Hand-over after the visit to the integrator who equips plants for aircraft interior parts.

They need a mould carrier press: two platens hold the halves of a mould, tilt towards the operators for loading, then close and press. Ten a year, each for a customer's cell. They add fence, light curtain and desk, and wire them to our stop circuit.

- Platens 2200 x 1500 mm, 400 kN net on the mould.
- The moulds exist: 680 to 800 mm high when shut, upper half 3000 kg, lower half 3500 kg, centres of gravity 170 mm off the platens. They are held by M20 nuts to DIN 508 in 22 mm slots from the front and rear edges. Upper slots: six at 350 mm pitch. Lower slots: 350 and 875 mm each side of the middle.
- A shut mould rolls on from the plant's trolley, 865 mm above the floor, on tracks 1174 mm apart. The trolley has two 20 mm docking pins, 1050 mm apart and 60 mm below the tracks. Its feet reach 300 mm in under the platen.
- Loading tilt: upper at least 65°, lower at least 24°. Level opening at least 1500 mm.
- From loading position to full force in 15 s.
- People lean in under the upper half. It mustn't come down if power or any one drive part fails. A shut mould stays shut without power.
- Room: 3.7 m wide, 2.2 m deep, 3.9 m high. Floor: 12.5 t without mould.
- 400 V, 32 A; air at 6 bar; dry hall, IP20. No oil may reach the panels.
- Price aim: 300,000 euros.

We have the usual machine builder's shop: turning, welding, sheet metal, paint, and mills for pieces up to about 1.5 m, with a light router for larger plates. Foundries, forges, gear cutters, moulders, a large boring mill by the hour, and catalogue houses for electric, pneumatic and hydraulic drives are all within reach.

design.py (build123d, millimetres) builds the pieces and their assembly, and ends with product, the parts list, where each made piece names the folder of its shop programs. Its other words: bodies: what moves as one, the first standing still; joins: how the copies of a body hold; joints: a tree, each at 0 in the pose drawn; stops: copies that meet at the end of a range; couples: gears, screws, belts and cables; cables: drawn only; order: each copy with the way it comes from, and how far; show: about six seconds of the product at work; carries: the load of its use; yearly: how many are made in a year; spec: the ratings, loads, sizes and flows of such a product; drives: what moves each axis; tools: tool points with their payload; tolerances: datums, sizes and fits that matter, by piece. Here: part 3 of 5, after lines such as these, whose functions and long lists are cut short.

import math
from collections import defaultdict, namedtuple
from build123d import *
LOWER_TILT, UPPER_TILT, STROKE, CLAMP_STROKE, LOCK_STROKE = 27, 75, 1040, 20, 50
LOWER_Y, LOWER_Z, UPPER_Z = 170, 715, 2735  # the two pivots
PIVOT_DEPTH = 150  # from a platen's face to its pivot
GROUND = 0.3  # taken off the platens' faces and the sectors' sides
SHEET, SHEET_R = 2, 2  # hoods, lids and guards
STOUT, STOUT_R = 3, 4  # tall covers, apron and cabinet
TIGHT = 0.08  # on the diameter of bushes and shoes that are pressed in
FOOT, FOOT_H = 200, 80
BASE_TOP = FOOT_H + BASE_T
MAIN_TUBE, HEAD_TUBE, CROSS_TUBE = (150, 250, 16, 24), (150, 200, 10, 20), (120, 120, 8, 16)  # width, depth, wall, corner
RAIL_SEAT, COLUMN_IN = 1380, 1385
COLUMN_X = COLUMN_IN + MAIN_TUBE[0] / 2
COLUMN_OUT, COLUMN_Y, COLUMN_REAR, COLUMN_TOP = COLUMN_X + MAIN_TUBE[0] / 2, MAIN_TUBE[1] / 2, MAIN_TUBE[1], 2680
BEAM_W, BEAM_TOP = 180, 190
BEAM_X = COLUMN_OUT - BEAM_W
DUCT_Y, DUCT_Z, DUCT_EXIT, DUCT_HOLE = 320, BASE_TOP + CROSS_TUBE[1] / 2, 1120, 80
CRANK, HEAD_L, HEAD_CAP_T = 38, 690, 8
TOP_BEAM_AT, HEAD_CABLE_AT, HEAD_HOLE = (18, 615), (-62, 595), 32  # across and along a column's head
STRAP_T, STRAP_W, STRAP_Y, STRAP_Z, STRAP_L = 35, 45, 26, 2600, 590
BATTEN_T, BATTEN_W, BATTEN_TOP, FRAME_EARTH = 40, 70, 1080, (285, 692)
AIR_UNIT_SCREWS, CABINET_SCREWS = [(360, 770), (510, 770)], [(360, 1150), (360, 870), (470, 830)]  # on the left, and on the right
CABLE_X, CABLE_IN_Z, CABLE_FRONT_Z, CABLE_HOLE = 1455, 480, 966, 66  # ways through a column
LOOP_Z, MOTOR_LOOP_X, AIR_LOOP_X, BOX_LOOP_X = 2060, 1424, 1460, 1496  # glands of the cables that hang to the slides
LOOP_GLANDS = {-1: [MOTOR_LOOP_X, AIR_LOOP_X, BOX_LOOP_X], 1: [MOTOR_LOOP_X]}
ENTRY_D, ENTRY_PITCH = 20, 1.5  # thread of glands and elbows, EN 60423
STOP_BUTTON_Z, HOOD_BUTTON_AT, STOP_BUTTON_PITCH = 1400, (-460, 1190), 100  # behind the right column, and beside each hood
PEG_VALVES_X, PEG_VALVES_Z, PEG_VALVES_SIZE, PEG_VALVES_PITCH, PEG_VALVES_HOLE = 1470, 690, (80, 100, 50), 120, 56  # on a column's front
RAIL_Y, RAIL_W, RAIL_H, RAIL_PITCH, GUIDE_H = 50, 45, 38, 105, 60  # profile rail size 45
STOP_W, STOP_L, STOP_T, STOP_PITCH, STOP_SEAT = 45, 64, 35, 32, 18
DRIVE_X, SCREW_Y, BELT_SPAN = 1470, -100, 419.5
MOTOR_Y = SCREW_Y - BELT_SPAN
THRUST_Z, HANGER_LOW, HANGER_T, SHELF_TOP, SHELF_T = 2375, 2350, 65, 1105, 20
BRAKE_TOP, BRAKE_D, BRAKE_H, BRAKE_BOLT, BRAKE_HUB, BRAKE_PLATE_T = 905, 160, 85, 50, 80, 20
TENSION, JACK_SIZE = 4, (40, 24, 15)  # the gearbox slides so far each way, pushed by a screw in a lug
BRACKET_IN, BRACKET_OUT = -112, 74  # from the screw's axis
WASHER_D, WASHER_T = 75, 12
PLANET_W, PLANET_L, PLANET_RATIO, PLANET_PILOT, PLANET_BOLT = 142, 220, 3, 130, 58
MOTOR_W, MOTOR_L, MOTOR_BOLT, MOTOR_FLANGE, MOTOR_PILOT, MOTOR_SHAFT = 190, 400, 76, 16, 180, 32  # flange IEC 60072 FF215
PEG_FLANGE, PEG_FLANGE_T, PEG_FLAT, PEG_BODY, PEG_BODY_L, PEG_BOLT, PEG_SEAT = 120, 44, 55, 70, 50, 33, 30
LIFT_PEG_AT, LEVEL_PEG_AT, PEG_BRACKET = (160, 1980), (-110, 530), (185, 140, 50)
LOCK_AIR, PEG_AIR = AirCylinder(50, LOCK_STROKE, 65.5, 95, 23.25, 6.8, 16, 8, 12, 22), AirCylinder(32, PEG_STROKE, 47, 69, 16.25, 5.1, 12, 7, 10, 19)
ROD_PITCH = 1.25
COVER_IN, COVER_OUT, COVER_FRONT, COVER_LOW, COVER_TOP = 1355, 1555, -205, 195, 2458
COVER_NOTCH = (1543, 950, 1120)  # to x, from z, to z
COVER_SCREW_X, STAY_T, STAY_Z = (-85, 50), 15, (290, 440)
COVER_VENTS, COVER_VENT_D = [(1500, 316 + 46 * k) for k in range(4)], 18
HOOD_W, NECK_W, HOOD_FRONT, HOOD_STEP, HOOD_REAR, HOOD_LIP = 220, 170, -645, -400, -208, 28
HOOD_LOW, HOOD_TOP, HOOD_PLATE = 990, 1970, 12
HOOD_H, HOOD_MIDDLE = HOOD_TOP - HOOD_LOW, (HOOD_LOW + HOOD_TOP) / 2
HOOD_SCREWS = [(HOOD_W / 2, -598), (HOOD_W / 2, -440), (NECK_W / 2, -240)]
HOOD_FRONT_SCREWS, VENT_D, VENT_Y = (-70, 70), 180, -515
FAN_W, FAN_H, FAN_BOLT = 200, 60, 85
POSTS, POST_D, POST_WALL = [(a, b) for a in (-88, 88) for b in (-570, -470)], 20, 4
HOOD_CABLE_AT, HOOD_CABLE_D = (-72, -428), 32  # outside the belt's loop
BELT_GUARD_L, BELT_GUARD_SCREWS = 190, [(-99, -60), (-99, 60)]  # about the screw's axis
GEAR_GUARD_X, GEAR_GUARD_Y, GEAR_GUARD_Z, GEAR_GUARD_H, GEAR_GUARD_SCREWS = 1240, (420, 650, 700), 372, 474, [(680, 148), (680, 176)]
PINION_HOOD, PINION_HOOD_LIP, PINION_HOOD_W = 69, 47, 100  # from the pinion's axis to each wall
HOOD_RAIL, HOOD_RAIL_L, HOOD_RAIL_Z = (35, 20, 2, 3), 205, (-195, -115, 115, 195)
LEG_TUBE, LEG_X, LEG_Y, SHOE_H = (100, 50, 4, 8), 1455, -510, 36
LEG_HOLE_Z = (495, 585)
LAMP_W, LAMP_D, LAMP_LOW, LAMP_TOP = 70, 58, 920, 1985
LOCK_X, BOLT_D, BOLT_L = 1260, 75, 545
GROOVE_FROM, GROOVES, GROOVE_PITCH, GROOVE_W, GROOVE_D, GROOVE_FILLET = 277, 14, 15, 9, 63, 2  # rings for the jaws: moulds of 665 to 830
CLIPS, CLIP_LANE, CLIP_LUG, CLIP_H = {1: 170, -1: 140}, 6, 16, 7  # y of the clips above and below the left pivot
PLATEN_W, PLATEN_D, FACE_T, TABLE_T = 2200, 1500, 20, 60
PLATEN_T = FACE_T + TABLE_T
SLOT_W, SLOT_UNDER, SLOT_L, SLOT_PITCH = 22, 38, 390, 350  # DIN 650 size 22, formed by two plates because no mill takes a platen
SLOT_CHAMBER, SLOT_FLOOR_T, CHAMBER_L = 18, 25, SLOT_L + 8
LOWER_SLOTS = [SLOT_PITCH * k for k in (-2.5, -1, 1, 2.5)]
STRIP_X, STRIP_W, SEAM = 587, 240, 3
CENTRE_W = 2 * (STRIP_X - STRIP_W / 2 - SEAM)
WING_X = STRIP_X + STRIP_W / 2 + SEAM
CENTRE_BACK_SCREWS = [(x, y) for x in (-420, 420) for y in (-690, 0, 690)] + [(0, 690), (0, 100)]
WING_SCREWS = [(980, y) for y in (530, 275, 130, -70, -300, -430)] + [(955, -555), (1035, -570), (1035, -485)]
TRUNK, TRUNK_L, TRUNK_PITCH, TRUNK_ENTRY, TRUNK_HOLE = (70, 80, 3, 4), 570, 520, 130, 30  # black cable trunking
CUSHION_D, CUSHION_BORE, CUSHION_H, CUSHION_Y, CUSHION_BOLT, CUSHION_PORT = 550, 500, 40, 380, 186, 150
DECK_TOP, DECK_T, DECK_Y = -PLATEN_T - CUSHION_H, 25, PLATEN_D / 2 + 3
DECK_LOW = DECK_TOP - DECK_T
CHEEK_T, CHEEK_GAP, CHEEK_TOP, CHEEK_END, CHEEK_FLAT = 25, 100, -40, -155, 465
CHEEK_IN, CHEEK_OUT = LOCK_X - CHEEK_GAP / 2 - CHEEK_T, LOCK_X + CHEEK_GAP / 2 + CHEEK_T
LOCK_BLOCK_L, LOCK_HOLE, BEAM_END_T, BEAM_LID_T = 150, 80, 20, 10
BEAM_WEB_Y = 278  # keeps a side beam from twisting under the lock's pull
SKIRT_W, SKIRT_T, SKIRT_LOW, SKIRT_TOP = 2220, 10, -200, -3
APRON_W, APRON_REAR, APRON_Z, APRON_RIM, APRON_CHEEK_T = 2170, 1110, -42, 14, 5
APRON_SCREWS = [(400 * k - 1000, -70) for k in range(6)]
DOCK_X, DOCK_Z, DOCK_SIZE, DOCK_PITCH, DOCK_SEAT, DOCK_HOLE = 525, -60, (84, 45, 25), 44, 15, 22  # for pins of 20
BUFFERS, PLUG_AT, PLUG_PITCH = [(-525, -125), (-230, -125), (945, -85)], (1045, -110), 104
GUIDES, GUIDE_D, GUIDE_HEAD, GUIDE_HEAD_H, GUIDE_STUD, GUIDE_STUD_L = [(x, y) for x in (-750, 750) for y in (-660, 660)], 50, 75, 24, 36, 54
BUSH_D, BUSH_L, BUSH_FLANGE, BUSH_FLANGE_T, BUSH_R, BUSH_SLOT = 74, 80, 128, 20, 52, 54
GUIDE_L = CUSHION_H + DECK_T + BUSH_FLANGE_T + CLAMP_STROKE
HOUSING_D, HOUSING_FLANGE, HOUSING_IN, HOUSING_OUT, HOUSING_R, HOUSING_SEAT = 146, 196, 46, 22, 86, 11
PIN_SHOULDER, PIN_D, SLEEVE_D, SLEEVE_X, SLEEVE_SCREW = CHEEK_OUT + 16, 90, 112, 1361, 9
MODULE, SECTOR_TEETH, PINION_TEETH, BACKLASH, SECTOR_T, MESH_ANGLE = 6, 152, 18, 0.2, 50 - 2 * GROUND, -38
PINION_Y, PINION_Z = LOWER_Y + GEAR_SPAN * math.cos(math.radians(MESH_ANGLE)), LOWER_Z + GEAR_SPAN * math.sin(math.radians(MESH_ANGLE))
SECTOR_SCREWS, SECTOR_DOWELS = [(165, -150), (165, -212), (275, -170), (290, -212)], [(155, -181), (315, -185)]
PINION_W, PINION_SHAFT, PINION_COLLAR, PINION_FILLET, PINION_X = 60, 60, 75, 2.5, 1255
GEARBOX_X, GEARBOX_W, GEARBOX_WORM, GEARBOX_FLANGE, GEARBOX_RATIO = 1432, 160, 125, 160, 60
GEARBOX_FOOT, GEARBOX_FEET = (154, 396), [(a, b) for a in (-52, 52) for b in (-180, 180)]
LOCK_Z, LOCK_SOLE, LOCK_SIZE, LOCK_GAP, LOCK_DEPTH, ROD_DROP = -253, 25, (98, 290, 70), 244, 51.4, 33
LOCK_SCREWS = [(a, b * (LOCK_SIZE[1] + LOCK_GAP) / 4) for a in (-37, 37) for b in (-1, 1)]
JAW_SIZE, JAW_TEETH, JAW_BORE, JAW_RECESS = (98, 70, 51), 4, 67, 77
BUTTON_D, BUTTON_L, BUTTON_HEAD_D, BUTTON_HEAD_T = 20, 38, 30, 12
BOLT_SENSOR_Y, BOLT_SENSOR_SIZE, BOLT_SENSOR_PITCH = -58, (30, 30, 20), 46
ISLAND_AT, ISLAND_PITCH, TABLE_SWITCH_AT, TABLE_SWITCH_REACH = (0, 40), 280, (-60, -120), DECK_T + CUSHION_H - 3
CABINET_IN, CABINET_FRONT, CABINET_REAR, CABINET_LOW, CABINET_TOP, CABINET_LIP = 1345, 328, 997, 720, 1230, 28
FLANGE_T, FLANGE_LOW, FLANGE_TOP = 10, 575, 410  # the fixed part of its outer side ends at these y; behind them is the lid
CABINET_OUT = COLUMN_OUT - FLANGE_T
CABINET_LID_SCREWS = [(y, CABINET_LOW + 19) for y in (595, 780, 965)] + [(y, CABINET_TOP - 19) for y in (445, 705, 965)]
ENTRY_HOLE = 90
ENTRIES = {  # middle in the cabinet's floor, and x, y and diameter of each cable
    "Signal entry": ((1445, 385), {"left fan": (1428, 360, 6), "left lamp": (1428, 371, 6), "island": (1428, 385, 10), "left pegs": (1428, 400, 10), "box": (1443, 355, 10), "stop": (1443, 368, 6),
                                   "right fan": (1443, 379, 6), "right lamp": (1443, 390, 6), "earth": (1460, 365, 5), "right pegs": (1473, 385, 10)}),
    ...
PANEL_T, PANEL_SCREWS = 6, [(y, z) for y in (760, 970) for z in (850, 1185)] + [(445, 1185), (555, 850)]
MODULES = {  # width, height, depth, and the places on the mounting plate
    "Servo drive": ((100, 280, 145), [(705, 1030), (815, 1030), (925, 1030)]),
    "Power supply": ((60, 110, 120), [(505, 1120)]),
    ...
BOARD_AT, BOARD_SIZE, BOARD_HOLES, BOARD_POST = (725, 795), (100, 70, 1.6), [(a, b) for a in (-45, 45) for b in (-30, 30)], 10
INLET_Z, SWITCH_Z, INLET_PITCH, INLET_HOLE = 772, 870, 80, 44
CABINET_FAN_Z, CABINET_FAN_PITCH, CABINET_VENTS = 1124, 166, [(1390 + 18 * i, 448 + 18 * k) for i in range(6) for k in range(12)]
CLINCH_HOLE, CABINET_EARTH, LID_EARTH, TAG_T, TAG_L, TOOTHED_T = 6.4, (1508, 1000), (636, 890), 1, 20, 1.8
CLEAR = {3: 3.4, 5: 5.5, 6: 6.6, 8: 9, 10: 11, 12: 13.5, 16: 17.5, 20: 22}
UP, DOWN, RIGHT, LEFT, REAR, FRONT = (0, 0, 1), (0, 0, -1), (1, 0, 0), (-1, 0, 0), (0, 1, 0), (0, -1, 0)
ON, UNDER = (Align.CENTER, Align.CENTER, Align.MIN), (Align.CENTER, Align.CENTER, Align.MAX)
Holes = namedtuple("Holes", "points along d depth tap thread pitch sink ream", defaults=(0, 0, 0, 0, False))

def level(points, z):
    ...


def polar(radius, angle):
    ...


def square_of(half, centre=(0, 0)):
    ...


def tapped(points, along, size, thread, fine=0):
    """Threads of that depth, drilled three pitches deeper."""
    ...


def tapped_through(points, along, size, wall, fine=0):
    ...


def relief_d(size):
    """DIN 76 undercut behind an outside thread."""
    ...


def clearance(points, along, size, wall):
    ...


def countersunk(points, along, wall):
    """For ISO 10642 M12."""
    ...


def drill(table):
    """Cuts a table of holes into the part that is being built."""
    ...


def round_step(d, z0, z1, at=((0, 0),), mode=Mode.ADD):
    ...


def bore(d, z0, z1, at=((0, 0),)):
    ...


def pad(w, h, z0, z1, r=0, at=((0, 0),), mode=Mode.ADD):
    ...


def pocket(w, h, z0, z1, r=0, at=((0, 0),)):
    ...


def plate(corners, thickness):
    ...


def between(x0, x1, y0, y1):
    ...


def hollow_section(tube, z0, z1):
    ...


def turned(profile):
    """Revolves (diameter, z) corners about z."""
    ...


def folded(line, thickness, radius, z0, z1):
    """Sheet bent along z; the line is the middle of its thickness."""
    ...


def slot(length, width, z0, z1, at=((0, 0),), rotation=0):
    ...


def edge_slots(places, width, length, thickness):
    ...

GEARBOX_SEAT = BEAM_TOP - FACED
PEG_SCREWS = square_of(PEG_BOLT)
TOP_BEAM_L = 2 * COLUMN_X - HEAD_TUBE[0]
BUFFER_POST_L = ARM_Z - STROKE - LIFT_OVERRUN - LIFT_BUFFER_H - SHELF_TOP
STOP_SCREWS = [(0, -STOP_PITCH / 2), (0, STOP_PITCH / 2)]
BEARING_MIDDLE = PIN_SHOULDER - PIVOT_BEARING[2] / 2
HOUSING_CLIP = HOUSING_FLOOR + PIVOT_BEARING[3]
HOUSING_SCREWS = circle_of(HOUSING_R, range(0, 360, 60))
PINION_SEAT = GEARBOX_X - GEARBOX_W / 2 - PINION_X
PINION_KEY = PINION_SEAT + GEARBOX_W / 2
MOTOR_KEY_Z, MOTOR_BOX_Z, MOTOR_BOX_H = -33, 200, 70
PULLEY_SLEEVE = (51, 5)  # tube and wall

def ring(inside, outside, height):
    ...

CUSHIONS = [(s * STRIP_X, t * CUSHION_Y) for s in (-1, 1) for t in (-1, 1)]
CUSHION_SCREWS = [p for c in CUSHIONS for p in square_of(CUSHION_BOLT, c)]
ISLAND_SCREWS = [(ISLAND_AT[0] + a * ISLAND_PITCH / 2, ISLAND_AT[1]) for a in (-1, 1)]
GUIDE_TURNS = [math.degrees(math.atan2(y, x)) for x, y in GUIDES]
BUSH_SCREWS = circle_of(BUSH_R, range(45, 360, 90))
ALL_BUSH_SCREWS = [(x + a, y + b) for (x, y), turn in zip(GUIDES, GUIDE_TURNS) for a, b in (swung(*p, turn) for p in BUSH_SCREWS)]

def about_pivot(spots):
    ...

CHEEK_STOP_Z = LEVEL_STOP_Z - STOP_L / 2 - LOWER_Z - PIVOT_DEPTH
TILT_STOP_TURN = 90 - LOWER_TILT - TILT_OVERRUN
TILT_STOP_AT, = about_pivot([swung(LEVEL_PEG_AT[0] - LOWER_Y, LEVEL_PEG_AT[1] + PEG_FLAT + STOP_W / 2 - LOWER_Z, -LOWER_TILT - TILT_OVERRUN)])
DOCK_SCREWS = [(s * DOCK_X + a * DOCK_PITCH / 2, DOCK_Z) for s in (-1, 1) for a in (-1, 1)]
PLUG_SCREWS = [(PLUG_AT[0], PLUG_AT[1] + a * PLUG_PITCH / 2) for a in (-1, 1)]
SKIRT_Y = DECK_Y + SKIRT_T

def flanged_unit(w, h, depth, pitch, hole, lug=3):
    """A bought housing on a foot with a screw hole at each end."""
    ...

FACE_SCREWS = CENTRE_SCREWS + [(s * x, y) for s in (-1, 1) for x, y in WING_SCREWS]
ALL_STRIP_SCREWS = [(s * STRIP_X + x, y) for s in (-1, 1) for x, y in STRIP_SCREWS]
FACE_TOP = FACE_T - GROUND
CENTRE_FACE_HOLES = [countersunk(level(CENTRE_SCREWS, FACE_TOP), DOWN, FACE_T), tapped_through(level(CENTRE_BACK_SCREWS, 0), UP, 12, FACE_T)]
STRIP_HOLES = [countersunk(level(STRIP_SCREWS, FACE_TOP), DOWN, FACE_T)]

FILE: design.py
def make_centre_face():
    with BuildPart() as part:
        pad(CENTRE_W, PLATEN_D, 0, FACE_TOP)
        edge_slots(LOWER_SLOTS[1:3], SLOT_W, SLOT_L, FACE_T)
        drill(CENTRE_FACE_HOLES)
    return part.part


def make_strip():
    with BuildPart() as part:
        pad(STRIP_W, PLATEN_D, 0, FACE_TOP)
        drill(STRIP_HOLES)
    return part.part


def wing_face_holes(s):
    return [countersunk([(s * x, y, FACE_TOP) for x, y in WING_SCREWS], DOWN, FACE_T)]


def wing_face(s):
    with BuildPart() as part:
        pad(PLATEN_W / 2 - WING_X, PLATEN_D, 0, FACE_TOP, at=[(s * (PLATEN_W / 2 + WING_X) / 2, 0)])
        edge_slots([s * LOWER_SLOTS[-1]], SLOT_W, SLOT_L, FACE_T)
        drill(wing_face_holes(s))
    return part.part


def make_wing_face_left():
    return wing_face(-1)


def make_wing_face_right():
    return wing_face(1)


GUIDE_SHANK, RELIEF_L = GUIDE_D - 0.2, 10
GUIDE_OUTSIDE = [(GUIDE_HEAD - 2, -GUIDE_L - GUIDE_HEAD_H), (GUIDE_HEAD, 1 - GUIDE_L - GUIDE_HEAD_H), (GUIDE_HEAD, -GUIDE_L), (GUIDE_SHANK, -GUIDE_L), (GUIDE_SHANK, -1), (GUIDE_SHANK - 2, 0),
                 (GUIDE_STUD, 0), (GUIDE_STUD, GUIDE_STUD_L - 2.5), (GUIDE_STUD - 5, GUIDE_STUD_L)]
GUIDE_PIN_HOLES = [Holes([(a * 18, 0, -GUIDE_L - GUIDE_HEAD_H) for a in (-1, 1)], UP, 8, 10)]  # for a pin spanner


def make_guide_pin():
    relief = ring(relief_d(GUIDE_STUD), GUIDE_STUD + 1, RELIEF_L)
    with BuildPart() as part:
        turned([(0, -GUIDE_L - GUIDE_HEAD_H), *GUIDE_OUTSIDE, (0, GUIDE_STUD_L)])
        add(relief, mode=Mode.SUBTRACT)
        drill(GUIDE_PIN_HOLES)
    return part.part


BUSH_OUTSIDE = [(BUSH_FLANGE - 2, 0), (BUSH_FLANGE, 1), (BUSH_FLANGE, BUSH_FLANGE_T), (BUSH_D, BUSH_FLANGE_T), (BUSH_D, BUSH_L - 1), (BUSH_D - 2, BUSH_L)]
GUIDE_BUSH_HOLES = [Holes(level(BUSH_SCREWS, 0), UP, 12, BUSH_FLANGE_T + 1)]


def make_guide_bush():
    """It floats in the deck until its pin has centred it; its oblong hole points at the table's middle, so that a warm table can grow."""
    with BuildPart() as part:
        turned([(0, 0), *BUSH_OUTSIDE, (0, BUSH_L)])
        slot(BUSH_SLOT, GUIDE_D, 0, BUSH_L)
        drill(GUIDE_BUSH_HOLES)
    return part.part


def make_cushion_pan():
    with BuildPart() as part:
        round_step(CUSHION_D, 0, CUSHION_H - 2)
        bore(CUSHION_BORE + 3, 6, CUSHION_H)  # the rolling diaphragm in this gap is left off
        bore(10, 0, 20, square_of(CUSHION_BOLT))
        round_step(28, -DECK_T - 15, 0, [(0, -CUSHION_PORT)])
        bore(13, -DECK_T - 15, 6, [(0, -CUSHION_PORT)])
    return part.part


def make_cushion_piston():
    with BuildPart() as part:
        round_step(CUSHION_BORE, 6, CUSHION_H)
        bore(12, CUSHION_H - 26, CUSHION_H)
    return part.part


# ================================================================ locks
BOLT_SENSOR_SCREWS = [(a * BOLT_SENSOR_PITCH / 2, BOLT_SENSOR_Y) for a in (-1, 1)]
LOCK_WALL = (LOCK_SIZE[1] - LOCK_GAP) / 2
LOCK_HOUSING_HOLES = [tapped(level(BOLT_SENSOR_SCREWS, -LOCK_SIZE[2]), UP, 5, 8)] + [row for t in (-1, 1) for row in (
    Holes([(0, t * LOCK_SIZE[1] / 2, -ROD_DROP)], (0, -t, 0), BUTTON_HEAD_D + 2, LOCK_WALL + 2),
    tapped([(a, t * LOCK_SIZE[1] / 2, b - ROD_DROP) for a, b in square_of(LOCK_AIR.bolt)], (0, -t, 0), 6, 17))]


def make_lock_housing():
    with BuildPart() as part:
        Box(*LOCK_SIZE, align=UNDER)
        pocket(LOCK_SIZE[0], LOCK_GAP, -LOCK_DEPTH, 0)
        bore(LOCK_HOLE + 2, -LOCK_SIZE[2], 0)
        bore(CLEAR[10], -LOCK_SIZE[2], 0, LOCK_SCREWS)
        drill(LOCK_HOUSING_HOLES)
    return part.part


JAW_OPEN = LOCK_STROKE + 0.5
JAW_GROOVES = [GROOVE_PITCH * k - GROOVE_W for k in range(1, JAW_TEETH)]
TEE_Y = LOCK_SIZE[1] / 2 - LOCK_AIR.projection - BUTTON_L + BUTTON_HEAD_T / 2 - JAW_OPEN
TEE_L, TEE_W, TEE_NECK = BUTTON_HEAD_D + BUTTON_HEAD_T + 3, BUTTON_HEAD_T + 0.4, BUTTON_D + 2


def make_lock_jaw():
    """Half a ring-grooved nut. It floats on its rod's button, so that the pressing force goes into the lock block alone."""
    w, length, h = JAW_SIZE
    with BuildPart() as part:
        plate(between(-w / 2, w / 2, 0, length), h)
        bore(JAW_BORE, 0, h)
        for z in JAW_GROOVES:
            bore(JAW_RECESS, z, z + GROOVE_W)
        slot(TEE_L, TEE_W, 0, h, [(0, TEE_Y)])
        pocket(TEE_NECK, 2 * (length - TEE_Y), 0, h, at=[(0, length)])
    return part.part


BUTTON_OUTSIDE = [(BUTTON_D - 1, 0), (BUTTON_D, 0.5), (BUTTON_D, BUTTON_L - BUTTON_HEAD_T), (BUTTON_HEAD_D - 1, BUTTON_L - BUTTON_HEAD_T), (BUTTON_HEAD_D, BUTTON_L - BUTTON_HEAD_T + 0.5), (BUTTON_HEAD_D, BUTTON_L)]
ROD_BUTTON_HOLES = [tapped([(0, 0, 0)], UP, LOCK_AIR.stud, LOCK_AIR.stud_length + 3, ROD_PITCH), Holes([(a * 11, 0, BUTTON_L) for a in (-1, 1)], DOWN, 4, 5)]  # for a pin spanner


def make_rod_button():
    with BuildPart() as part:
        turned([(0, 0), *BUTTON_OUTSIDE, (0, BUTTON_L)])
        drill(ROD_BUTTON_HOLES)
    return part.part


def make_valve_island():
    with BuildPart() as part:
        pad(ISLAND_PITCH + 24, 60, 0, 4, 4)
        pad(ISLAND_PITCH - 30, 120, 0, 40, 4)
        pad(36, 110, 40, 85, 3, [(48 * k, 0) for k in range(-2, 3)])
        bore(CLEAR[8], 0, 4, [(-ISLAND_PITCH / 2, 0), (ISLAND_PITCH / 2, 0)])
    return part.part


AIR_UNIT_PITCH = AIR_UNIT_SCREWS[1][0] - AIR_UNIT_SCREWS[0][0]


def make_air_service_unit():
    with BuildPart() as part:
        pad(AIR_UNIT_PITCH + 30, 40, 0, 6, 4)
        pad(110, 70, 6, 80, 6)
        with Locations((0, 0, 44)):
            Cylinder(26, 230, rotation=(90, 0, 0))  # bowl and knob
        bore(CLEAR[10], 0, 6, [(-AIR_UNIT_PITCH / 2, 0), (AIR_UNIT_PITCH / 2, 0)])
    return part.part


# ================================================================ covers and hoods
COVER_SCREWS = [(DRIVE_X + x, z) for x in COVER_SCREW_X for z in (*STAY_Z, BRAKE_TOP + BRAKE_PLATE_T / 2, HANGER_LOW + HANGER_T / 2)]


def cover_line(s):
    return [(s * COVER_IN, COVER_FRONT + STOUT / 2), (s * (COVER_OUT - STOUT / 2), COVER_FRONT + STOUT / 2), (s * (COVER_OUT - STOUT / 2), 0)]


def tall_cover_cuts(s):
    return [Holes([(s * x, COVER_FRONT, z) for x, z in spots], REAR, d, STOUT + 1) for d, spots in ((7, COVER_SCREWS), (COVER_VENT_D, COVER_VENTS))]


def tall_cover(s):
    reach, low, top = COVER_NOTCH
    with BuildPart() as part:
        folded(cover_line(s), STOUT, STOUT_R, COVER_LOW, COVER_TOP)
        pocket(2 * (reach - COVER_IN), 20, low, top, at=[(s * COVER_IN, COVER_FRONT)])
        drill(tall_cover_cuts(s))
    return part.part


def make_tall_cover_left():
    return tall_cover(-1)


def make_tall_cover_right():
    return tall_cover(1)


def make_cover_cap():
    with BuildPart() as part:
        pad(COVER_OUT - COVER_IN, -COVER_FRONT - 2, 0, SHEET, 4)
    return part.part


HOOD_SIDE_LINE = [((NECK_W - SHEET) / 2, HOOD_REAR), ((NECK_W - SHEET) / 2, HOOD_STEP + SHEET / 2), ((HOOD_W - SHEET) / 2, HOOD_STEP + SHEET / 2), ((HOOD_W - SHEET) / 2, HOOD_FRONT + HOOD_LIP + 1)]
HOOD_FRONT_LINE = [(a * (HOOD_W - SHEET) / 2, HOOD_FRONT + b) for a, b in ((-1, HOOD_LIP), (-1, SHEET / 2), (1, SHEET / 2), (1, HOOD_LIP))]
HOOD_ROWS = [a * (HOOD_H - HOOD_PLATE) / 2 for a in (-1, 1)]
HOOD_SIDE_CUTS = [Holes([(x, y, z) for x, y in HOOD_SCREWS for z in HOOD_ROWS], LEFT, 7, SHEET + 1)]
HOOD_FRONT_CUTS = [Holes([(x, HOOD_FRONT, z) for x in HOOD_FRONT_SCREWS for z in HOOD_ROWS], REAR, 7, SHEET + 1)]
HOOD_BUTTON = (HOOD_W / 2, HOOD_BUTTON_AT[0], HOOD_BUTTON_AT[1] - HOOD_MIDDLE)
HOOD_BUTTON_SCREWS = [(*HOOD_BUTTON[:2], HOOD_BUTTON[2] + a * STOP_BUTTON_PITCH / 2) for a in (-1, 1)]
HOOD_STOP_HOLES = [Holes([HOOD_BUTTON], LEFT, ENTRY_D, SHEET + 1), Holes(HOOD_BUTTON_SCREWS, LEFT, CLINCH_HOLE, SHEET + 1)]


def hood_side(table):
    with BuildPart() as part:
        folded(HOOD_SIDE_LINE, SHEET, SHEET_R, -HOOD_H / 2, HOOD_H / 2)
        drill(HOOD_SIDE_CUTS + table)
    return part.part


def make_hood_side():
    return hood_side([])


def make_hood_stop_side():
    return hood_side(HOOD_STOP_HOLES)


def make_hood_front():
    with BuildPart() as part:
        folded(HOOD_FRONT_LINE, SHEET, SHEET_R, -HOOD_H / 2, HOOD_H / 2)
        drill(HOOD_FRONT_CUTS)
    return part.part


HOOD_EDGE_HOLES = [tapped([(s * (x - SHEET), y, HOOD_PLATE / 2) for x, y in HOOD_SCREWS], (-s, 0, 0), 6, 12) for s in (-1, 1)]
HOOD_EDGE_HOLES += [tapped([(x, HOOD_FRONT + SHEET, HOOD_PLATE / 2) for x in HOOD_FRONT_SCREWS], REAR, 6, 12)]
FAN_SCREWS = square_of(FAN_BOLT, (0, VENT_Y))
HOOD_TOP_HOLES = HOOD_EDGE_HOLES + [tapped_through(level(FAN_SCREWS, HOOD_PLATE), DOWN, 6, HOOD_PLATE)]
HOOD_FLOOR_HOLES = HOOD_EDGE_HOLES + [clearance(level(POSTS, HOOD_PLATE), DOWN, 10, HOOD_PLATE)]


def hood_outline():
    side = [(NECK_W / 2 - SHEET, HOOD_REAR), (NECK_W / 2 - SHEET, HOOD_STEP - 3), (HOOD_W / 2 - SHEET, HOOD_STEP - 3), (HOOD_W / 2 - SHEET, HOOD_FRONT + 6), (HOOD_W / 2 - 6, HOOD_FRONT + SHEET)]
    return side + [(-x, y) for x, y in reversed(side)]


def make_hood_top():
    with BuildPart() as part:
        plate(hood_outline(), HOOD_PLATE)
        bore(VENT_D, 0, HOOD_PLATE, [(0, VENT_Y)])
        drill(HOOD_TOP_HOLES)
    return part.part


def make_hood_floor():
    with BuildPart() as part:
        plate(hood_outline(), HOOD_PLATE)
        pocket(120, 11, 0, HOOD_PLATE, 5, [(0, -265 - 25 * k) for k in range(6)])  # air inlets
        bore(HOOD_CABLE_D, 0, HOOD_PLATE, [HOOD_CABLE_AT])
        drill(HOOD_FLOOR_HOLES)
    return part.part


SHELF_LOW = SHELF_TOP - SHELF_T
BELT_GUARD_LINE = [(NECK_W / 2 - 15, HOOD_LOW + 10), ((SHEET - NECK_W) / 2, HOOD_LOW + 10), ((SHEET - NECK_W) / 2, SHELF_LOW - SHEET / 2), (BRACKET_IN, SHELF_LOW - SHEET / 2)]
BELT_GUARD_SLOT = PULLEY_SLEEVE[0] + 7
BELT_GUARD_NOTCH = BELT_GUARD_LINE[0][0] + BELT_GUARD_SLOT / 2
BELT_GUARD_CUTS = [Holes([(x, SHELF_LOW, y) for x, y in BELT_GUARD_SCREWS], FRONT, 7, SHEET + 1)]
GEAR_GUARD_LINE = [(GEAR_GUARD_X, y) for y in GEAR_GUARD_Y[:2]] + [(BEAM_X - SHEET / 2, y) for y in GEAR_GUARD_Y[1:]]
GEAR_GUARD_CUTS = [Holes([(BEAM_X, y, a * (z - GEAR_GUARD_Z)) for y, z in GEAR_GUARD_SCREWS for a in (-1, 1)], LEFT, 7, SHEET + 1)]


def make_belt_guard():
    with BuildPart() as part:
        folded(BELT_GUARD_LINE, SHEET, SHEET_R, -BELT_GUARD_L / 2, BELT_GUARD_L / 2)
        pocket(2 * BELT_GUARD_NOTCH, 20, -BELT_GUARD_SLOT / 2, BELT_GUARD_SLOT / 2, at=BELT_GUARD_LINE[:1])
        drill(BELT_GUARD_CUTS)
    return part.part


def make_gear_guard():
    """Turned over, it serves on the left too."""
    with BuildPart() as part:
        folded(GEAR_GUARD_LINE, SHEET, SHEET_R, -GEAR_GUARD_H / 2, GEAR_GUARD_H / 2)
        drill(GEAR_GUARD_CUTS)
    return part.part


PINION_HOOD_LINE = [(y, PINION_Z + z) for y, z in ((PINION_Y - PINION_HOOD, PINION_HOOD_LIP - PINION_HOOD), (PINION_Y - PINION_HOOD, -PINION_HOOD),
                                                   (GEAR_GUARD_Y[1] - SHEET, -PINION_HOOD), (GEAR_GUARD_Y[1] - SHEET, PINION_HOOD), (PINION_Y, PINION_HOOD))]


def make_pinion_hood():
    """The sector's rim covers its mouth at every angle."""
    with BuildPart() as part:
        folded(PINION_HOOD_LINE, SHEET, SHEET_R, 0, PINION_HOOD_W)
    return part.part


def sawn_tube(tube, length):
    with BuildPart() as part:
        hollow_section(tube, 0, length)
    return part.part


LEG_L, POST_L = HOOD_LOW - BASE_TOP - SHOE_H, SHELF_TOP - SHELF_T - HOOD_LOW - HOOD_PLATE

LEG_HOLES = [clearance([(0, -LEG_TUBE[1] / 2, z - BASE_TOP - SHOE_H) for z in LEG_HOLE_Z], REAR, 12, LEG_TUBE[2])]


def make_leg():
    with BuildPart() as part:
        hollow_section(LEG_TUBE, 0, LEG_L)
        drill(LEG_HOLES)
    return part.part


def make_hood_rail():
    return sawn_tube(HOOD_RAIL, HOOD_RAIL_L)


def make_post():
    return ring(POST_D - 2 * POST_WALL, POST_D, POST_L)


def make_leg_shoe():
    w, h, wall, r = LEG_TUBE
    with BuildPart() as part:
        pad(w + 6, h + 6, -SHOE_H, 0, r)
        pad(w - 2 * wall + TIGHT, h - 2 * wall + TIGHT, 0, 30, r - wall + TIGHT / 2)  # its gripping ribs are left off
    return part.part


def make_fan():
    with BuildPart() as part:
        pad(FAN_W, FAN_W, -FAN_H, 0, 20)
        bore(VENT_D - 2, -FAN_H, 0)
        round_step(70, -FAN_H, -4)
        with Locations((0, 0, -FAN_H / 2)):
            with PolarLocations(60, 7):
                Box(62, 62, 2, rotation=(35, 0, 0))
        pad(VENT_D, 2, -2, 0, at=[(0, 10 * k) for k in range(-8, 9)])  # finger guard
        bore(CLEAR[6], -FAN_H, 0, square_of(FAN_BOLT))
    return part.part


def make_work_lamp():
    """z runs along it, from the hood's middle."""
    with BuildPart() as part:
        pad(LAMP_W - 16, LAMP_D - 6, LAMP_LOW - HOOD_MIDDLE, LAMP_TOP - HOOD_MIDDLE, 8)
        for z in HOOD_ROWS:
            pad(LAMP_W, LAMP_D, z - 18, z + 18, 4)  # clamps
        drill([clearance([(LAMP_W / 2, 17, z) for z in HOOD_ROWS], LEFT, 6, LAMP_W)])
    return part.part


# ================================================================ cabinet
CABINET_X = (CABINET_IN + CABINET_OUT) / 2
CABINET_LINE = [(CABINET_OUT - STOUT / 2, CABINET_TOP - CABINET_LIP), (CABINET_OUT - STOUT / 2, CABINET_TOP - STOUT / 2), (CABINET_IN + STOUT / 2, CABINET_TOP - STOUT / 2),
                (CABINET_IN + STOUT / 2, CABINET_LOW + STOUT / 2), (CABINET_OUT - STOUT / 2, CABINET_LOW + STOUT / 2), (CABINET_OUT - STOUT / 2, CABINET_LOW + CABINET_LIP)]
CABINET_SHELL_CUTS = [Holes([(CABINET_IN, z, -y) for y, z in PANEL_SCREWS], RIGHT, 7, STOUT + 1),
                      Holes([(x, CABINET_LOW, -y) for (x, y), cables in ENTRIES.values()], REAR, ENTRY_HOLE, STOUT + 1),
                      Holes([(x, CABINET_LOW, -y) for x, y in CABINET_VENTS], REAR, 10, STOUT + 1)]
CABINET_SHELL_HOLES = [Holes([(CABINET_OUT, z, -y) for y, z in CABINET_LID_SCREWS], LEFT, CLINCH_HOLE, STOUT + 1)]


def make_cabinet_shell():
    with BuildPart() as part:
        folded(CABINET_LINE, STOUT, STOUT_R, -CABINET_REAR, -CABINET_FRONT)
        drill(CABINET_SHELL_CUTS + CABINET_SHELL_HOLES)
    return part.part


def cabinet_end():
    pad(CABINET_OUT - CABINET_IN, CABINET_TOP - CABINET_LOW, 0, STOUT, STOUT + STOUT_R, [(0, (CABINET_LOW + CABINET_TOP) / 2)])


def make_cabinet_front():
    with BuildPart() as part:
        cabinet_end()
    return part.part


INLET_SCREWS = [(0, z + a * INLET_PITCH / 2) for z in (INLET_Z, SWITCH_Z) for a in (-1, 1)]
CABINET_REAR_SCREWS = INLET_SCREWS + [(0, CABINET_FAN_Z + a * CABINET_FAN_PITCH / 2) for a in (-1, 1)]
CABINET_REAR_HOLES = [Holes(level(CABINET_REAR_SCREWS, STOUT), DOWN, CLINCH_HOLE, STOUT + 1), Holes([(CABINET_EARTH[0] - CABINET_X, CABINET_EARTH[1], STOUT)], DOWN, 5, STOUT + 1)]


def make_cabinet_rear():
    with BuildPart() as part:
        cabinet_end()
        bore(INLET_HOLE, 0, STOUT, [(0, INLET_Z), (0, SWITCH_Z)])
        pocket(120, 6, 0, STOUT, 2.5, [(0, CABINET_FAN_Z + 16 * k) for k in range(-4, 5)])  # vents
        drill(CABINET_REAR_HOLES)
    return part.part


CABINET_FLANGE_HOLES = [tapped_through(level(CABINET_SCREWS, FLANGE_T), DOWN, 10, FLANGE_T)]


def make_cabinet_flange():
    with BuildPart() as part:
        plate([(CABINET_FRONT - STOUT, CABINET_LOW), (FLANGE_LOW, CABINET_LOW), (FLANGE_TOP, CABINET_TOP), (CABINET_FRONT - STOUT, CABINET_TOP)], FLANGE_T)
        drill(CABINET_FLANGE_HOLES)
    return part.part


def behind_flange(gap, inset, rear):
    """An outline that follows the flange's slanted edge, inset from the cabinet's floor and roof."""
    run = (FLANGE_LOW - FLANGE_TOP) * inset / (CABINET_TOP - CABINET_LOW)
    return [(FLANGE_LOW + gap - run, CABINET_LOW + inset), (rear, CABINET_LOW + inset), (rear, CABINET_TOP - inset), (FLANGE_TOP + gap + run, CABINET_TOP - inset)]


CABINET_LID_HOLES = [Holes([(*LID_EARTH, SHEET)], DOWN, 5, SHEET + 1)]


def make_cabinet_lid():
    """It comes off outward, away from the cradle."""
    with BuildPart() as part:
        plate(behind_flange(1, 6, CABINET_REAR), SHEET)
        bore(CLEAR[5], 0, SHEET, CABINET_LID_SCREWS)
        drill(CABINET_LID_HOLES)
    return part.part


MODULE_SCREWS = [(y, z + a * (size[1] + 16) / 2) for size, spots in MODULES.values() for y, z in spots for a in (-1, 1)]
BOARD_SCREWS = [(BOARD_AT[0] + a, BOARD_AT[1] + b) for a, b in BOARD_HOLES]
MOUNTING_PLATE_HOLES = [tapped_through(level(spots, PANEL_T), DOWN, size, PANEL_T) for size, spots in ((5, MODULE_SCREWS), (3, BOARD_SCREWS), (6, PANEL_SCREWS))]


def make_mounting_plate():
    with BuildPart() as part:
        plate(behind_flange(3, CABINET_LIP + 3, CABINET_REAR - 14), PANEL_T)
        drill(MOUNTING_PLATE_HOLES)
    return part.part


def cabinet_module(name):
    w, h, depth = MODULES[name][0]
    return flanged_unit(w, h, depth, h + 16, 5)


def make_interlock_board():
    with BuildPart() as part:
        Box(*BOARD_SIZE, align=ON)
        bore(3.2, 0, BOARD_SIZE[2], BOARD_HOLES)
    return part.part


def make_board_standoff():
    with BuildPart() as part:
        hexagon(5.5, 0, BOARD_POST)
        round_step(3, -5, 0)
        bore(3, BOARD_POST - 7, BOARD_POST)
    return part.part


GROMMETS = {  # hole and wall
    "Conduit grommet": (TRUNK_HOLE, TRUNK[2]), "Column grommet": (CABLE_HOLE, MAIN_TUBE[2]), "Head grommet": (HEAD_HOLE, HEAD_TUBE[2]),
    "Duct grommet": (DUCT_HOLE, CROSS_TUBE[2]), "Plate grommet": (HOOD_CABLE_D, SHELF_T), "Hood grommet": (HOOD_CABLE_D, HOOD_PLATE),
}


def cable_entry(name):
    """Shuts its hole, and grips each cable."""
    (x0, y0), cables = ENTRIES[name]
    with BuildPart() as part:
        turned([(0, -8), (ENTRY_HOLE + 10, -8), (ENTRY_HOLE + 10, 0), (ENTRY_HOLE, 0), (ENTRY_HOLE, STOUT), (ENTRY_HOLE + 1.5, STOUT), (ENTRY_HOLE - 2, STOUT + 4), (0, STOUT + 4)])
        for x, y, d in cables.values():
            bore(d, -8, STOUT + 4, [(x - x0, y - y0)])
    return part.part


def grommet(name):
    d, wall = GROMMETS[name]
    with BuildPart() as part:
        turned([(d - 6, -3), (d + 6, -3), (d + 6, 0), (d, 0), (d, wall), (d + 2, wall), (d - 2, wall + 4), (d - 6, wall + 4)])
    return part.part


def hexagon(across, z0, z1):
    with BuildSketch(Plane.XY.offset(z0), mode=Mode.PRIVATE) as outline:
        RegularPolygon(across / 2, 6, major_radius=False)
    extrude(outline.sketch, z1 - z0)


def make_cable_gland():
    with BuildPart() as part:
        turned([(0, -7), (ENTRY_D, -7), (ENTRY_D, 21), (17, 24), (0, 24)])
        hexagon(24, 0, 6)
        hexagon(24, 10, 19)
        bore(13, -7, 24)
    return part.part


def make_cable_clip():
    with BuildPart() as part:
        pad(15, CLIP_LUG + 8, 0, 2, at=[(0, CLIP_LUG / 2 + 4)])
        with Locations((0, 0, CLIP_H)):
            Cylinder(CLIP_H - 0.5, 15, rotation=(0, 90, 0))
            Cylinder(5.1, 15, rotation=(0, 90, 0), mode=Mode.SUBTRACT)
        bore(CLEAR[6], 0, 2, [(0, CLIP_LUG)])
    return part.part


def make_earth_tag():
    with BuildPart() as part:
        round_step(9.5, 0, TAG_T)
        pad(TAG_L, 5, 0, TAG_T, at=[(TAG_L / 2, 0)])
        pad(TAG_L / 2, 7, 0, 7, 1, [(0.75 * TAG_L, 0)])  # crimped barrel
        bore(5.3, 0, TAG_T)
    return part.part


def make_stop_button():
    with BuildPart() as part:
        round_step(28, 56, 72)
        round_step(40, 72, 88)
        fillet(part.edges().sort_by(Axis.Z)[-1], 6)
    return part.part


# ================================================================ screws
CAP_HEAD, BUTTON_HEAD = {3: 5.5, 5: 8.5, 6: 10, 8: 13, 10: 16, 12: 18, 16: 24, 20: 30}, {5: (9.5, 2.75), 6: (10.5, 3.3)}


def hex_socket(across, top, depth):
    with BuildSketch(Plane.XY.offset(top), mode=Mode.PRIVATE) as socket:
        RegularPolygon(across / 2, 6, major_radius=False)
    extrude(socket.sketch, -depth, mode=Mode.SUBTRACT)


def cap_screw(d, length):
    with BuildPart() as part:
        round_step(CAP_HEAD[d], 0, d)
        round_step(d, -length, 0)
        hex_socket(0.83 * d, d, 0.55 * d)
    return part.part


def button_screw(d, length):
    head, high = BUTTON_HEAD[d]
    with BuildPart() as part:
        turned([(0, -length), (d, -length), (d, 0), (head, 0), (head, 0.5), (0.8 * head, 0.65 * high), (0.5 * head, high), (0, high)])
        hex_socket(d - 2, high, 0.6 * high)
    return part.part


def sunk_screw(d, length):
    with BuildPart() as part:
        turned([(0, -length), (d, -length), (d, -0.62 * d), (2.24 * d, 0), (0, 0)])
        hex_socket(8, 0, 5)
    return part.part


def make_set_screw():
    with BuildPart() as part:
        round_step(8, -12, 0)
        hex_socket(4, 0, 4.5)
    return part.part


def make_clinch_nut():
    with BuildPart() as part:
        turned([(5, -0.9), (CLINCH_HOLE, -0.9), (CLINCH_HOLE, 0), (8.7, 0), (8.7, 2), (5, 2)])
    return part.part


def make_earth_stud():
    with BuildPart() as part:
        round_step(5, 0, 12)
    return part.part


def make_toothed_washer():
    return ring(5.3, 10, TOOTHED_T)  # without its teeth


def make_earth_nut():
    with BuildPart() as part:
        hexagon(8, 0, 4.7)
        bore(5, 0, 4.7)
    return part.part


def make_dowel():
    with BuildPart() as part:
        round_step(16, 0, 60)
        chamfer(part.edges().filter_by(GeomType.CIRCLE), 1.6)
    return part.part


# ================================================================ where every copy goes, in the order of assembly
PLACES, BODIES, JOINS = defaultdict(list), defaultdict(list, frame=[]), []
SIDES = {-1: "left", 1: "right"}
LOWER = Pos(0, LOWER_Y, LOWER_Z) * Rot(LOWER_TILT, 0, 0) * Pos(0, -LOWER_Y, PIVOT_DEPTH)  # the middle of each platen's face
UPPER = Pos(0, 0, UPPER_Z) * Rot(-UPPER_TILT, 0, 0) * Pos(0, 0, -PIVOT_DEPTH)
HEAD = Pos(0, COLUMN_Y, COLUMN_TOP) * Rot(-CRANK, 0, 0)
WORLD = Pos(0, 0, 0)


def aimed(origin, z_dir, x_dir=None):
    return Plane(origin=origin, x_dir=x_dir, z_dir=z_dir).location


def upright(s, x, thickness):
    """A plate drawn in (y, z), its inner face at x on side s."""
    return aimed((x if s > 0 else -x - thickness, 0, 0), RIGHT, REAR)


def facing(y, x=0):
    """A plate drawn in (x, z), its rear face at y."""
    return aimed((x, y, 0), FRONT, RIGHT)


def lying(s, top, thickness):
    """A bracket on the line of the lift drive; the left one is turned over."""
    return Pos(DRIVE_X, 0, top - thickness) if s > 0 else Pos(-DRIVE_X, 0, top) * Rot(0, 180, 0)


def point(place, p):
    return [round(v, 3) for v in (place * Pos(*p)).position]


def heading(place, way):
    return [round(v, 6) for v in (place * Pos(*way)).position - place.position]


class Stage:
    """Steps of assembly. Places and ways are given in the coordinates of base, and copies belong to body."""

    def __init__(self, name, body, base=WORLD):
        self.name, self.body, self.base, self.steps = name, body, base, []

    def copy(self, piece, place, body=None):
        PLACES[piece].append(self.base * place)
        name = f"{piece}-{len(PLACES[piece])}"
        BODIES[body or self.body].append(name)
        return name

    def step(self, names, way=None, travel=100, **more):
        self.steps.append({"put": names, **({"from": heading(self.base, way), "travel": travel} if way else {}), **more})
        return names

    def put(self, piece, place, way=None, travel=100, body=None, **joined):
        name, = self.step([self.copy(piece, place, body)], way, travel)
        JOINS.extend([name, other, kind] for kind, others in joined.items() for other in others)
        return name

    def unit(self, parts, way=None, travel=100):
        return self.step([self.copy(*part) for part in parts], way, travel)

    def screws(self, size, points, way, place=WORLD, body=None, beyond=20, **more):
        """Their heads bear at the points, and look along way."""
        names = [self.copy(size, place * aimed(p, way), body) for p in points]
        self.step(names, None if "path" in more else heading(place, way), int(size.rpartition("x")[2]) + beyond, **more)

    def take(self, group, way=None, travel=100, **more):
        self.steps.append({"group": group.name, "steps": group.steps})
        self.step(["@" + group.name], way, travel, **more)


JACK_Y, JACK_Z = MOTOR_Y + PLANET_W / 2, SHELF_TOP + JACK_SIZE[1] / 2


def weld_frame():
    g = Stage("frame weldment", "frame")
    base = g.put("Base plate", Pos(0, 0, FOOT_H))
    duct = g.put("Cross duct", aimed((0, DUCT_Y, DUCT_Z), RIGHT, REAR), UP, weld=[base])
    heads = []
    for s, side in SIDES.items():
        beam = g.put(f"Base beam {side}", upright(s, BEAM_X, BEAM_W), UP, 200, weld=[base, duct])
        post = g.put(f"Column {side}", Pos(s * COLUMN_X, COLUMN_Y, 0), UP, weld=[beam])
        g.put("Pivot sleeve", aimed((s * SLEEVE_X, LOWER_Y, LOWER_Z), (s, 0, 0), REAR), (s, 0, 0), 200, weld=[post])
        g.put("Batten", upright(s, COLUMN_OUT - BATTEN_T, BATTEN_T), REAR, weld=[post, beam])
        for z in STAY_Z:
            g.put("Cover stay", lying(s, z + STAY_T / 2, STAY_T), FRONT, weld=[post])
        g.put(f"Rail pad {side}", Pos(s * COLUMN_IN, 0, 0), (-s, 0, 0), weld=[post])
        g.put("Peg bracket", upright(s, COLUMN_IN, PEG_BRACKET[2]), FRONT, weld=[post])
        g.put("Brake plate", lying(s, BRAKE_TOP + BRAKE_PLATE_T, BRAKE_PLATE_T), FRONT, weld=[post])
        shelf = g.put("Drive shelf", lying(s, SHELF_TOP, SHELF_T), FRONT, weld=[post])
        g.put("Buffer post", lying(s, SHELF_TOP + BUFFER_POST_L, BUFFER_POST_L), FRONT, weld=[shelf, post])
        g.put("Jack lug", aimed((s * DRIVE_X, JACK_Y + 3 * TENSION, JACK_Z), REAR, RIGHT), UP, weld=[shelf])
        g.put(f"Screw hanger {side}", Pos(s * DRIVE_X, 0, HANGER_LOW), FRONT, weld=[post])
        heads.append(g.put(f"Column head {side}", HEAD * Pos(s * COLUMN_X, 0, 0), UP, weld=[post]))
        g.put("Head cap", HEAD * Pos(s * COLUMN_X, 0, HEAD_L), UP, weld=heads[-1:])
        g.put("Head strap", upright(s, TOP_BEAM_L / 2 - STRAP_T, STRAP_T), (-s, 0, 0), weld=[post, heads[-1]])
    g.put("Top beam", HEAD * aimed((0, *TOP_BEAM_AT), RIGHT, REAR), heading(HEAD, UP), 200, weld=heads)
    return g


def fit_motor(stage, place, name, rotor):
    g = Stage(name, "frame", place)
    g.unit([("Motor stator", WORLD), ("Motor rotor", WORLD, rotor), ("Motor brake", WORLD), ("Motor encoder", WORLD)])
    g.put("Motor key", Pos(0, 0, MOTOR_KEY_Z), RIGHT, body=rotor)
    stage.take(g, heading(place, UP))
    stage.screws("Screw M12x35", level(square_of(MOTOR_BOLT), MOTOR_FLANGE), UP, place, beyond=MOTOR_L)


def fit_end_washer(stage, place, body):
    stage.put("End washer", place, heading(place, UP), 40, body)
    stage.screws("Sunk screw M12x35", [(0, 0, WASHER_T)], UP, place, body)


PINION_TURN = MESH_ANGLE + 180 + ((MESH_ANGLE - LOWER_TILT) * SECTOR_TEETH - 180) / PINION_TEETH


def fit_tilt_drive(stage, s, side):
    centre = Pos(s * GEARBOX_X, PINION_Y, PINION_Z)
    shaft = aimed((s * PINION_X, PINION_Y, PINION_Z), (s, 0, 0), (0, *polar(1, PINION_TURN)))
    flange = centre * aimed((0, GEARBOX_FLANGE, GEARBOX_WORM), REAR, RIGHT)
    pinion, rotor = f"{side} pinion", f"{side} tilt rotor"
    keyed = Stage(f"{side} keyed pinion", pinion, shaft)
    keyed.put("Pinion", WORLD)
    keyed.put("Pinion key", Pos(0, 0, PINION_KEY), RIGHT)
    stage.put("Gearbox shim", Pos(s * GEARBOX_X, PINION_Y, GEARBOX_SEAT), UP)
    stage.unit([("Worm gearbox case", centre), ("Worm gearbox wheel", shaft * Pos(0, 0, PINION_KEY), pinion), ("Worm gearbox worm", flange, rotor)], UP)
    stage.screws("Screw M16x50", level(GEARBOX_FEET, BEAM_TOP + 20 - PINION_Z), UP, centre)
    stage.take(keyed, (-s, 0, 0), 200)
    fit_end_washer(stage, shaft * Pos(0, 0, PINION_SEAT + GEARBOX_W), pinion)
    fit_motor(stage, flange, f"{side} tilt motor", rotor)
    guard = Stage(f"{side} gear guard", "frame")
    wall = guard.put("Gear guard", Pos(0, 0, GEAR_GUARD_Z) * Rot(0, 180 * (s < 0), 0))
    guard.put("Pinion hood", upright(s, GEAR_GUARD_X + 5, PINION_HOOD_W), FRONT, 260, weld=[wall])
    stage.take(guard, (-s, 0, 0), 200)
    stage.screws("Button screw M6x12", [(s * (BEAM_X - SHEET), y, z) for y, z in GEAR_GUARD_SCREWS], (-s, 0, 0))


LOCKS, PEGS = [], []


def switch_spots(air):
    """One switch for each end of the stroke."""
    return [(-air.bolt / 2, -air.width / 2, -25), (air.bolt / 2, -air.width / 2, -25 - air.stroke)]


def air_parts(kind, air, face, body, out=0):
    return [(f"{kind} cylinder", face), (f"{kind} rod", face * Pos(0, 0, out), body)] + [(f"{kind} switch", face * Pos(p)) for p in switch_spots(air)]


def fit_peg(stage, s, name, at, out):
    """A spring drives the peg out, and air draws it back."""
    g = Stage(f"{name} unit", "frame", aimed((s * COLUMN_IN, *at), (-s, 0, 0), (0, -s, 0)))
    face = Pos(0, 0, -PEG_BODY_L) * Rot(0, 0, 180 * (at[1] < PEG_VALVES_Z))
    g.put("Peg housing", WORLD)
    barrel, rod, *switches = g.unit(air_parts("Peg", PEG_AIR, face, name, out), DOWN)
    g.screws("Screw M5x75", level(square_of(PEG_AIR.bolt), -PEG_AIR.length), DOWN, face)
    g.put("Peg", face * Pos(0, 0, PEG_AIR.projection + out), UP, body=name)
    stage.take(g, (-s, 0, 0), 160)
    stage.screws("Screw M10x45", level(PEG_SCREWS, PEG_SEAT), UP, g.base)
    PEGS.append((name, out, barrel, rod, g.base * face))


def build_lock(s, side):
    seat = Pos(s * LOCK_X, 0, LOCK_Z)
    g = Stage(f"{side} lock", "cradle", LOWER * seat)
    g.put("Lock housing", WORLD)
    for end, turn in (("front", Rot(0, 0, 180)), ("rear", WORLD)):
        jaw, face = f"{side} {end} jaw", turn * aimed((0, LOCK_SIZE[1] / 2, -ROD_DROP), FRONT, RIGHT)
        cylinder = Stage(f"{side} {end} lock cylinder", "cradle", g.base * face)
        barrel, rod, *switches = cylinder.unit(air_parts("Lock", LOCK_AIR, WORLD, jaw))
        cylinder.put("Rod button", Pos(0, 0, LOCK_AIR.projection), UP, body=jaw)
        g.take(cylinder, heading(face, DOWN))
        g.screws("Screw M6x110", level(square_of(LOCK_AIR.bolt), -LOCK_AIR.length), DOWN, face)
        g.put("Lock jaw", turn * Pos(0, JAW_OPEN, 0.1 - LOCK_DEPTH), UP, body=jaw)
        LOCKS.append((f"{side} {end} lock", jaw, barrel, rod, seat * face))
    g.put("Bolt sensor", aimed((0, BOLT_SENSOR_Y, -LOCK_SIZE[2]), DOWN, REAR), DOWN)
    g.screws("Button screw M5x8", level(BOLT_SENSOR_SCREWS, -LOCK_SIZE[2] - 3), DOWN)
    return g


def weld_slot_floors(stage, platen, slots, z, way):
    for x in slots:
        for t in (-1, 1):
            stage.put("Slot floor", Pos(x, t * PLATEN_D / 2, z) * Rot(0, 0, 180 * (t > 0)), way, weld=[platen])


def build_table():
    g = Stage("table with its centre face", "table", LOWER)
    weld_slot_floors(g, g.put("Table", Pos(0, 0, -PLATEN_T)), LOWER_SLOTS, -FACE_T - SLOT_CHAMBER - SLOT_FLOOR_T, DOWN)
    g.put("Centre face", Pos(0, 0, -FACE_T), UP)
    g.screws("Sunk screw M12x75", level(CENTRE_BACK_SCREWS, -PLATEN_T), DOWN)
    for side in SIDES.values():
        g.put(f"Wing face {side}", Pos(0, 0, -FACE_T), UP)
    g.screws("Sunk screw M12x40", level(FACE_SCREWS, -GROUND), UP)
    return g


def build_cradle():
    g = Stage("lower platen", "cradle", LOWER)
    deck = g.put("Deck", Pos(0, 0, DECK_LOW))
    tubes = [g.put("Cradle tube", aimed((0, t * CUSHION_Y, DECK_LOW - MAIN_TUBE[1] / 2), RIGHT, REAR), DOWN, weld=[deck]) for t in (-1, 1)]
    for s in SIDES:
        out = (s, 0, 0)
        cheek = g.put("Inner cheek", upright(s, CHEEK_IN, CHEEK_T), out, weld=[deck, *tubes])
        inside = [g.put("Lock block", upright(s, CHEEK_IN + CHEEK_T, CHEEK_GAP), out, weld=[cheek])]
        inside += [g.put("Beam end", Pos(s * LOCK_X, 0, (CHEEK_TOP + CHEEK_END) / 2) * facing(y), out, weld=[cheek]) for y in (BEAM_END_T - DECK_Y, DECK_Y)]
        inside += [g.put("Beam web", facing(t * BEAM_WEB_Y + BEAM_END_T / 2, s * LOCK_X), out, 150, weld=[cheek]) for t in (-1, 1)]
        outer_cheek = g.put("Outer cheek", upright(s, CHEEK_OUT - CHEEK_T, CHEEK_T), out, weld=inside)
        g.put("Beam lid", Pos(s * LOCK_X, 0, CHEEK_TOP - BEAM_LID_T), UP, weld=[cheek, outer_cheek])
    front = facing(-DECK_Y)
    g.put("Front skirt", front, FRONT, weld=[deck])
    g.put("Rear skirt", facing(SKIRT_Y), REAR, weld=[deck])
    for s, side in SIDES.items():
        out = (s, 0, 0)
        g.take(build_lock(s, side), DOWN, 200)
        g.screws("Screw M10x90", [(s * LOCK_X + x, y, LOCK_Z - LOCK_SIZE[2]) for x, y in LOCK_SCREWS], DOWN, beyond=90)
        sector = g.put("Sector", upright(s, CHEEK_OUT - CHEEK_T - SECTOR_T, SECTOR_T) * Pos(LOWER_Y, -PIVOT_DEPTH), DOWN, 300)
        g.screws("Screw M16x70", [(s * CHEEK_OUT, y, z) for y, z in about_pivot(SECTOR_SCREWS)], out)
        for y, z in about_pivot(SECTOR_DOWELS):
            g.put("Dowel", aimed((s * CHEEK_OUT, y, z), (-s, 0, 0)), out, press=[sector])
        seat = aimed((s * CHEEK_OUT, LOWER_Y, -PIVOT_DEPTH), out, REAR)
        housing = g.put("Pivot housing", seat, out)
        g.screws("Screw M10x35", level(HOUSING_SCREWS, HOUSING_SEAT), UP, seat)
        middle = seat * Pos(0, 0, BEARING_MIDDLE - CHEEK_OUT)
        g.unit([("Pivot bearing outer", middle), ("Pivot bearing inner", middle, "frame")], out)
        g.put("Pivot circlip", seat * Pos(0, 0, HOUSING_CLIP), out, snap=[housing])
        fit_stop(g, aimed((s * CHEEK_OUT, RAIL_Y, CHEEK_STOP_Z), out, REAR))
        fit_stop(g, aimed((s * CHEEK_OUT, *TILT_STOP_AT), out, (0, *polar(1, TILT_STOP_TURN))))
    g.put("Table switch", aimed((*TABLE_SWITCH_AT, DECK_LOW), DOWN), DOWN, 350)
    for x, y in CUSHIONS:
        at = Pos(x, y, DECK_TOP) * Rot(0, 0, 180 * (y < 0))
        g.unit([("Cushion pan", at), ("Cushion piston", at, "table")], UP, 200)
    g.screws("Screw M10x40", level(CUSHION_SCREWS, DECK_LOW), DOWN)
    g.put("Valve island", aimed((*ISLAND_AT, DECK_LOW), DOWN, RIGHT), DOWN, 300)
    g.screws("Screw M8x20", level(ISLAND_SCREWS, DECK_LOW - 4), DOWN)
    g.take(build_table(), UP)
    g.screws("Sunk screw M12x80", level(CUSHIONS, -FACE_T), UP, body="table")
    g.unit([("Guide bush", Pos(x, y, DECK_LOW - BUSH_FLANGE_T) * Rot(0, 0, turn)) for (x, y), turn in zip(GUIDES, GUIDE_TURNS)], DOWN, 200)
    g.unit([("Guide pin", Pos(x, y, -PLATEN_T), "table") for x, y in GUIDES], DOWN, 250)
    g.screws("Screw M10x40", level(ALL_BUSH_SCREWS, DECK_LOW - BUSH_FLANGE_T), DOWN, beyond=60)
    g.unit([("Strip", Pos(s * STRIP_X, 0, -FACE_T), "table") for s in SIDES], UP)
    g.screws("Sunk screw M12x40", level(ALL_STRIP_SCREWS, -GROUND), UP, body="table")
    tray = Stage("apron", "cradle", LOWER)
    apron = tray.put("Apron", upright(1, 0, 0))
    for s in SIDES:
        tray.put("Apron cheek", upright(s, APRON_W / 2, APRON_CHEEK_T), (s, 0, 0), weld=[apron])
    g.take(tray, REAR)
    g.screws("Button screw M6x12", [(x, SKIRT_Y + STOUT, z) for x, z in APRON_SCREWS], REAR)
    g.unit([("Docking block", front * Pos(s * DOCK_X, DOCK_Z, SKIRT_T)) for s in SIDES], FRONT)
    g.screws("Screw M8x25", level(DOCK_SCREWS, SKIRT_T + DOCK_SEAT), UP, front)
    g.unit([("Buffer", front * Pos(x, z, SKIRT_T)) for x, z in BUFFERS], FRONT)
    g.put("Mould socket", front * Pos(*PLUG_AT, SKIRT_T), FRONT)
    g.screws("Button screw M6x12", level(PLUG_SCREWS, SKIRT_T + 3), UP, front)
    return g


def fit_stop(stage, place):
    stage.put("Stop block", place, heading(place, UP), 40)
    stage.screws("Screw M16x35", level(STOP_SCREWS, STOP_SEAT), UP, place)


def fit_grommet(stage, piece, at, way):
    stage.put(piece, aimed(at, -Vector(way)), way, 40)


RISER_X, RISER_Y = DRIVE_X + HOOD_CABLE_AT[0], HOOD_CABLE_AT[1]


def fit_cable_ways(stage):
    half = CROSS_TUBE[0] / 2
    fit_grommet(stage, "Duct grommet", (0, DUCT_Y, DUCT_Z + half), UP)
    fit_grommet(stage, "Duct grommet", (-DUCT_EXIT, DUCT_Y + half, DUCT_Z), REAR)
    for s in SIDES:
        fit_grommet(stage, "Column grommet", (s * CABLE_X, COLUMN_REAR, CABLE_IN_Z), REAR)
        fit_grommet(stage, "Column grommet", (s * CABLE_X, 0, CABLE_FRONT_Z), FRONT)
        fit_grommet(stage, "Head grommet", point(HEAD, (s * TOP_BEAM_L / 2, *HEAD_CABLE_AT)), (-s, 0, 0))
        fit_grommet(stage, "Plate grommet", (s * RISER_X, RISER_Y, SHELF_TOP), UP)
        stage.unit([("Cable gland", aimed((s * x, COLUMN_REAR, LOOP_Z), REAR)) for x in LOOP_GLANDS[s]], REAR, 40)
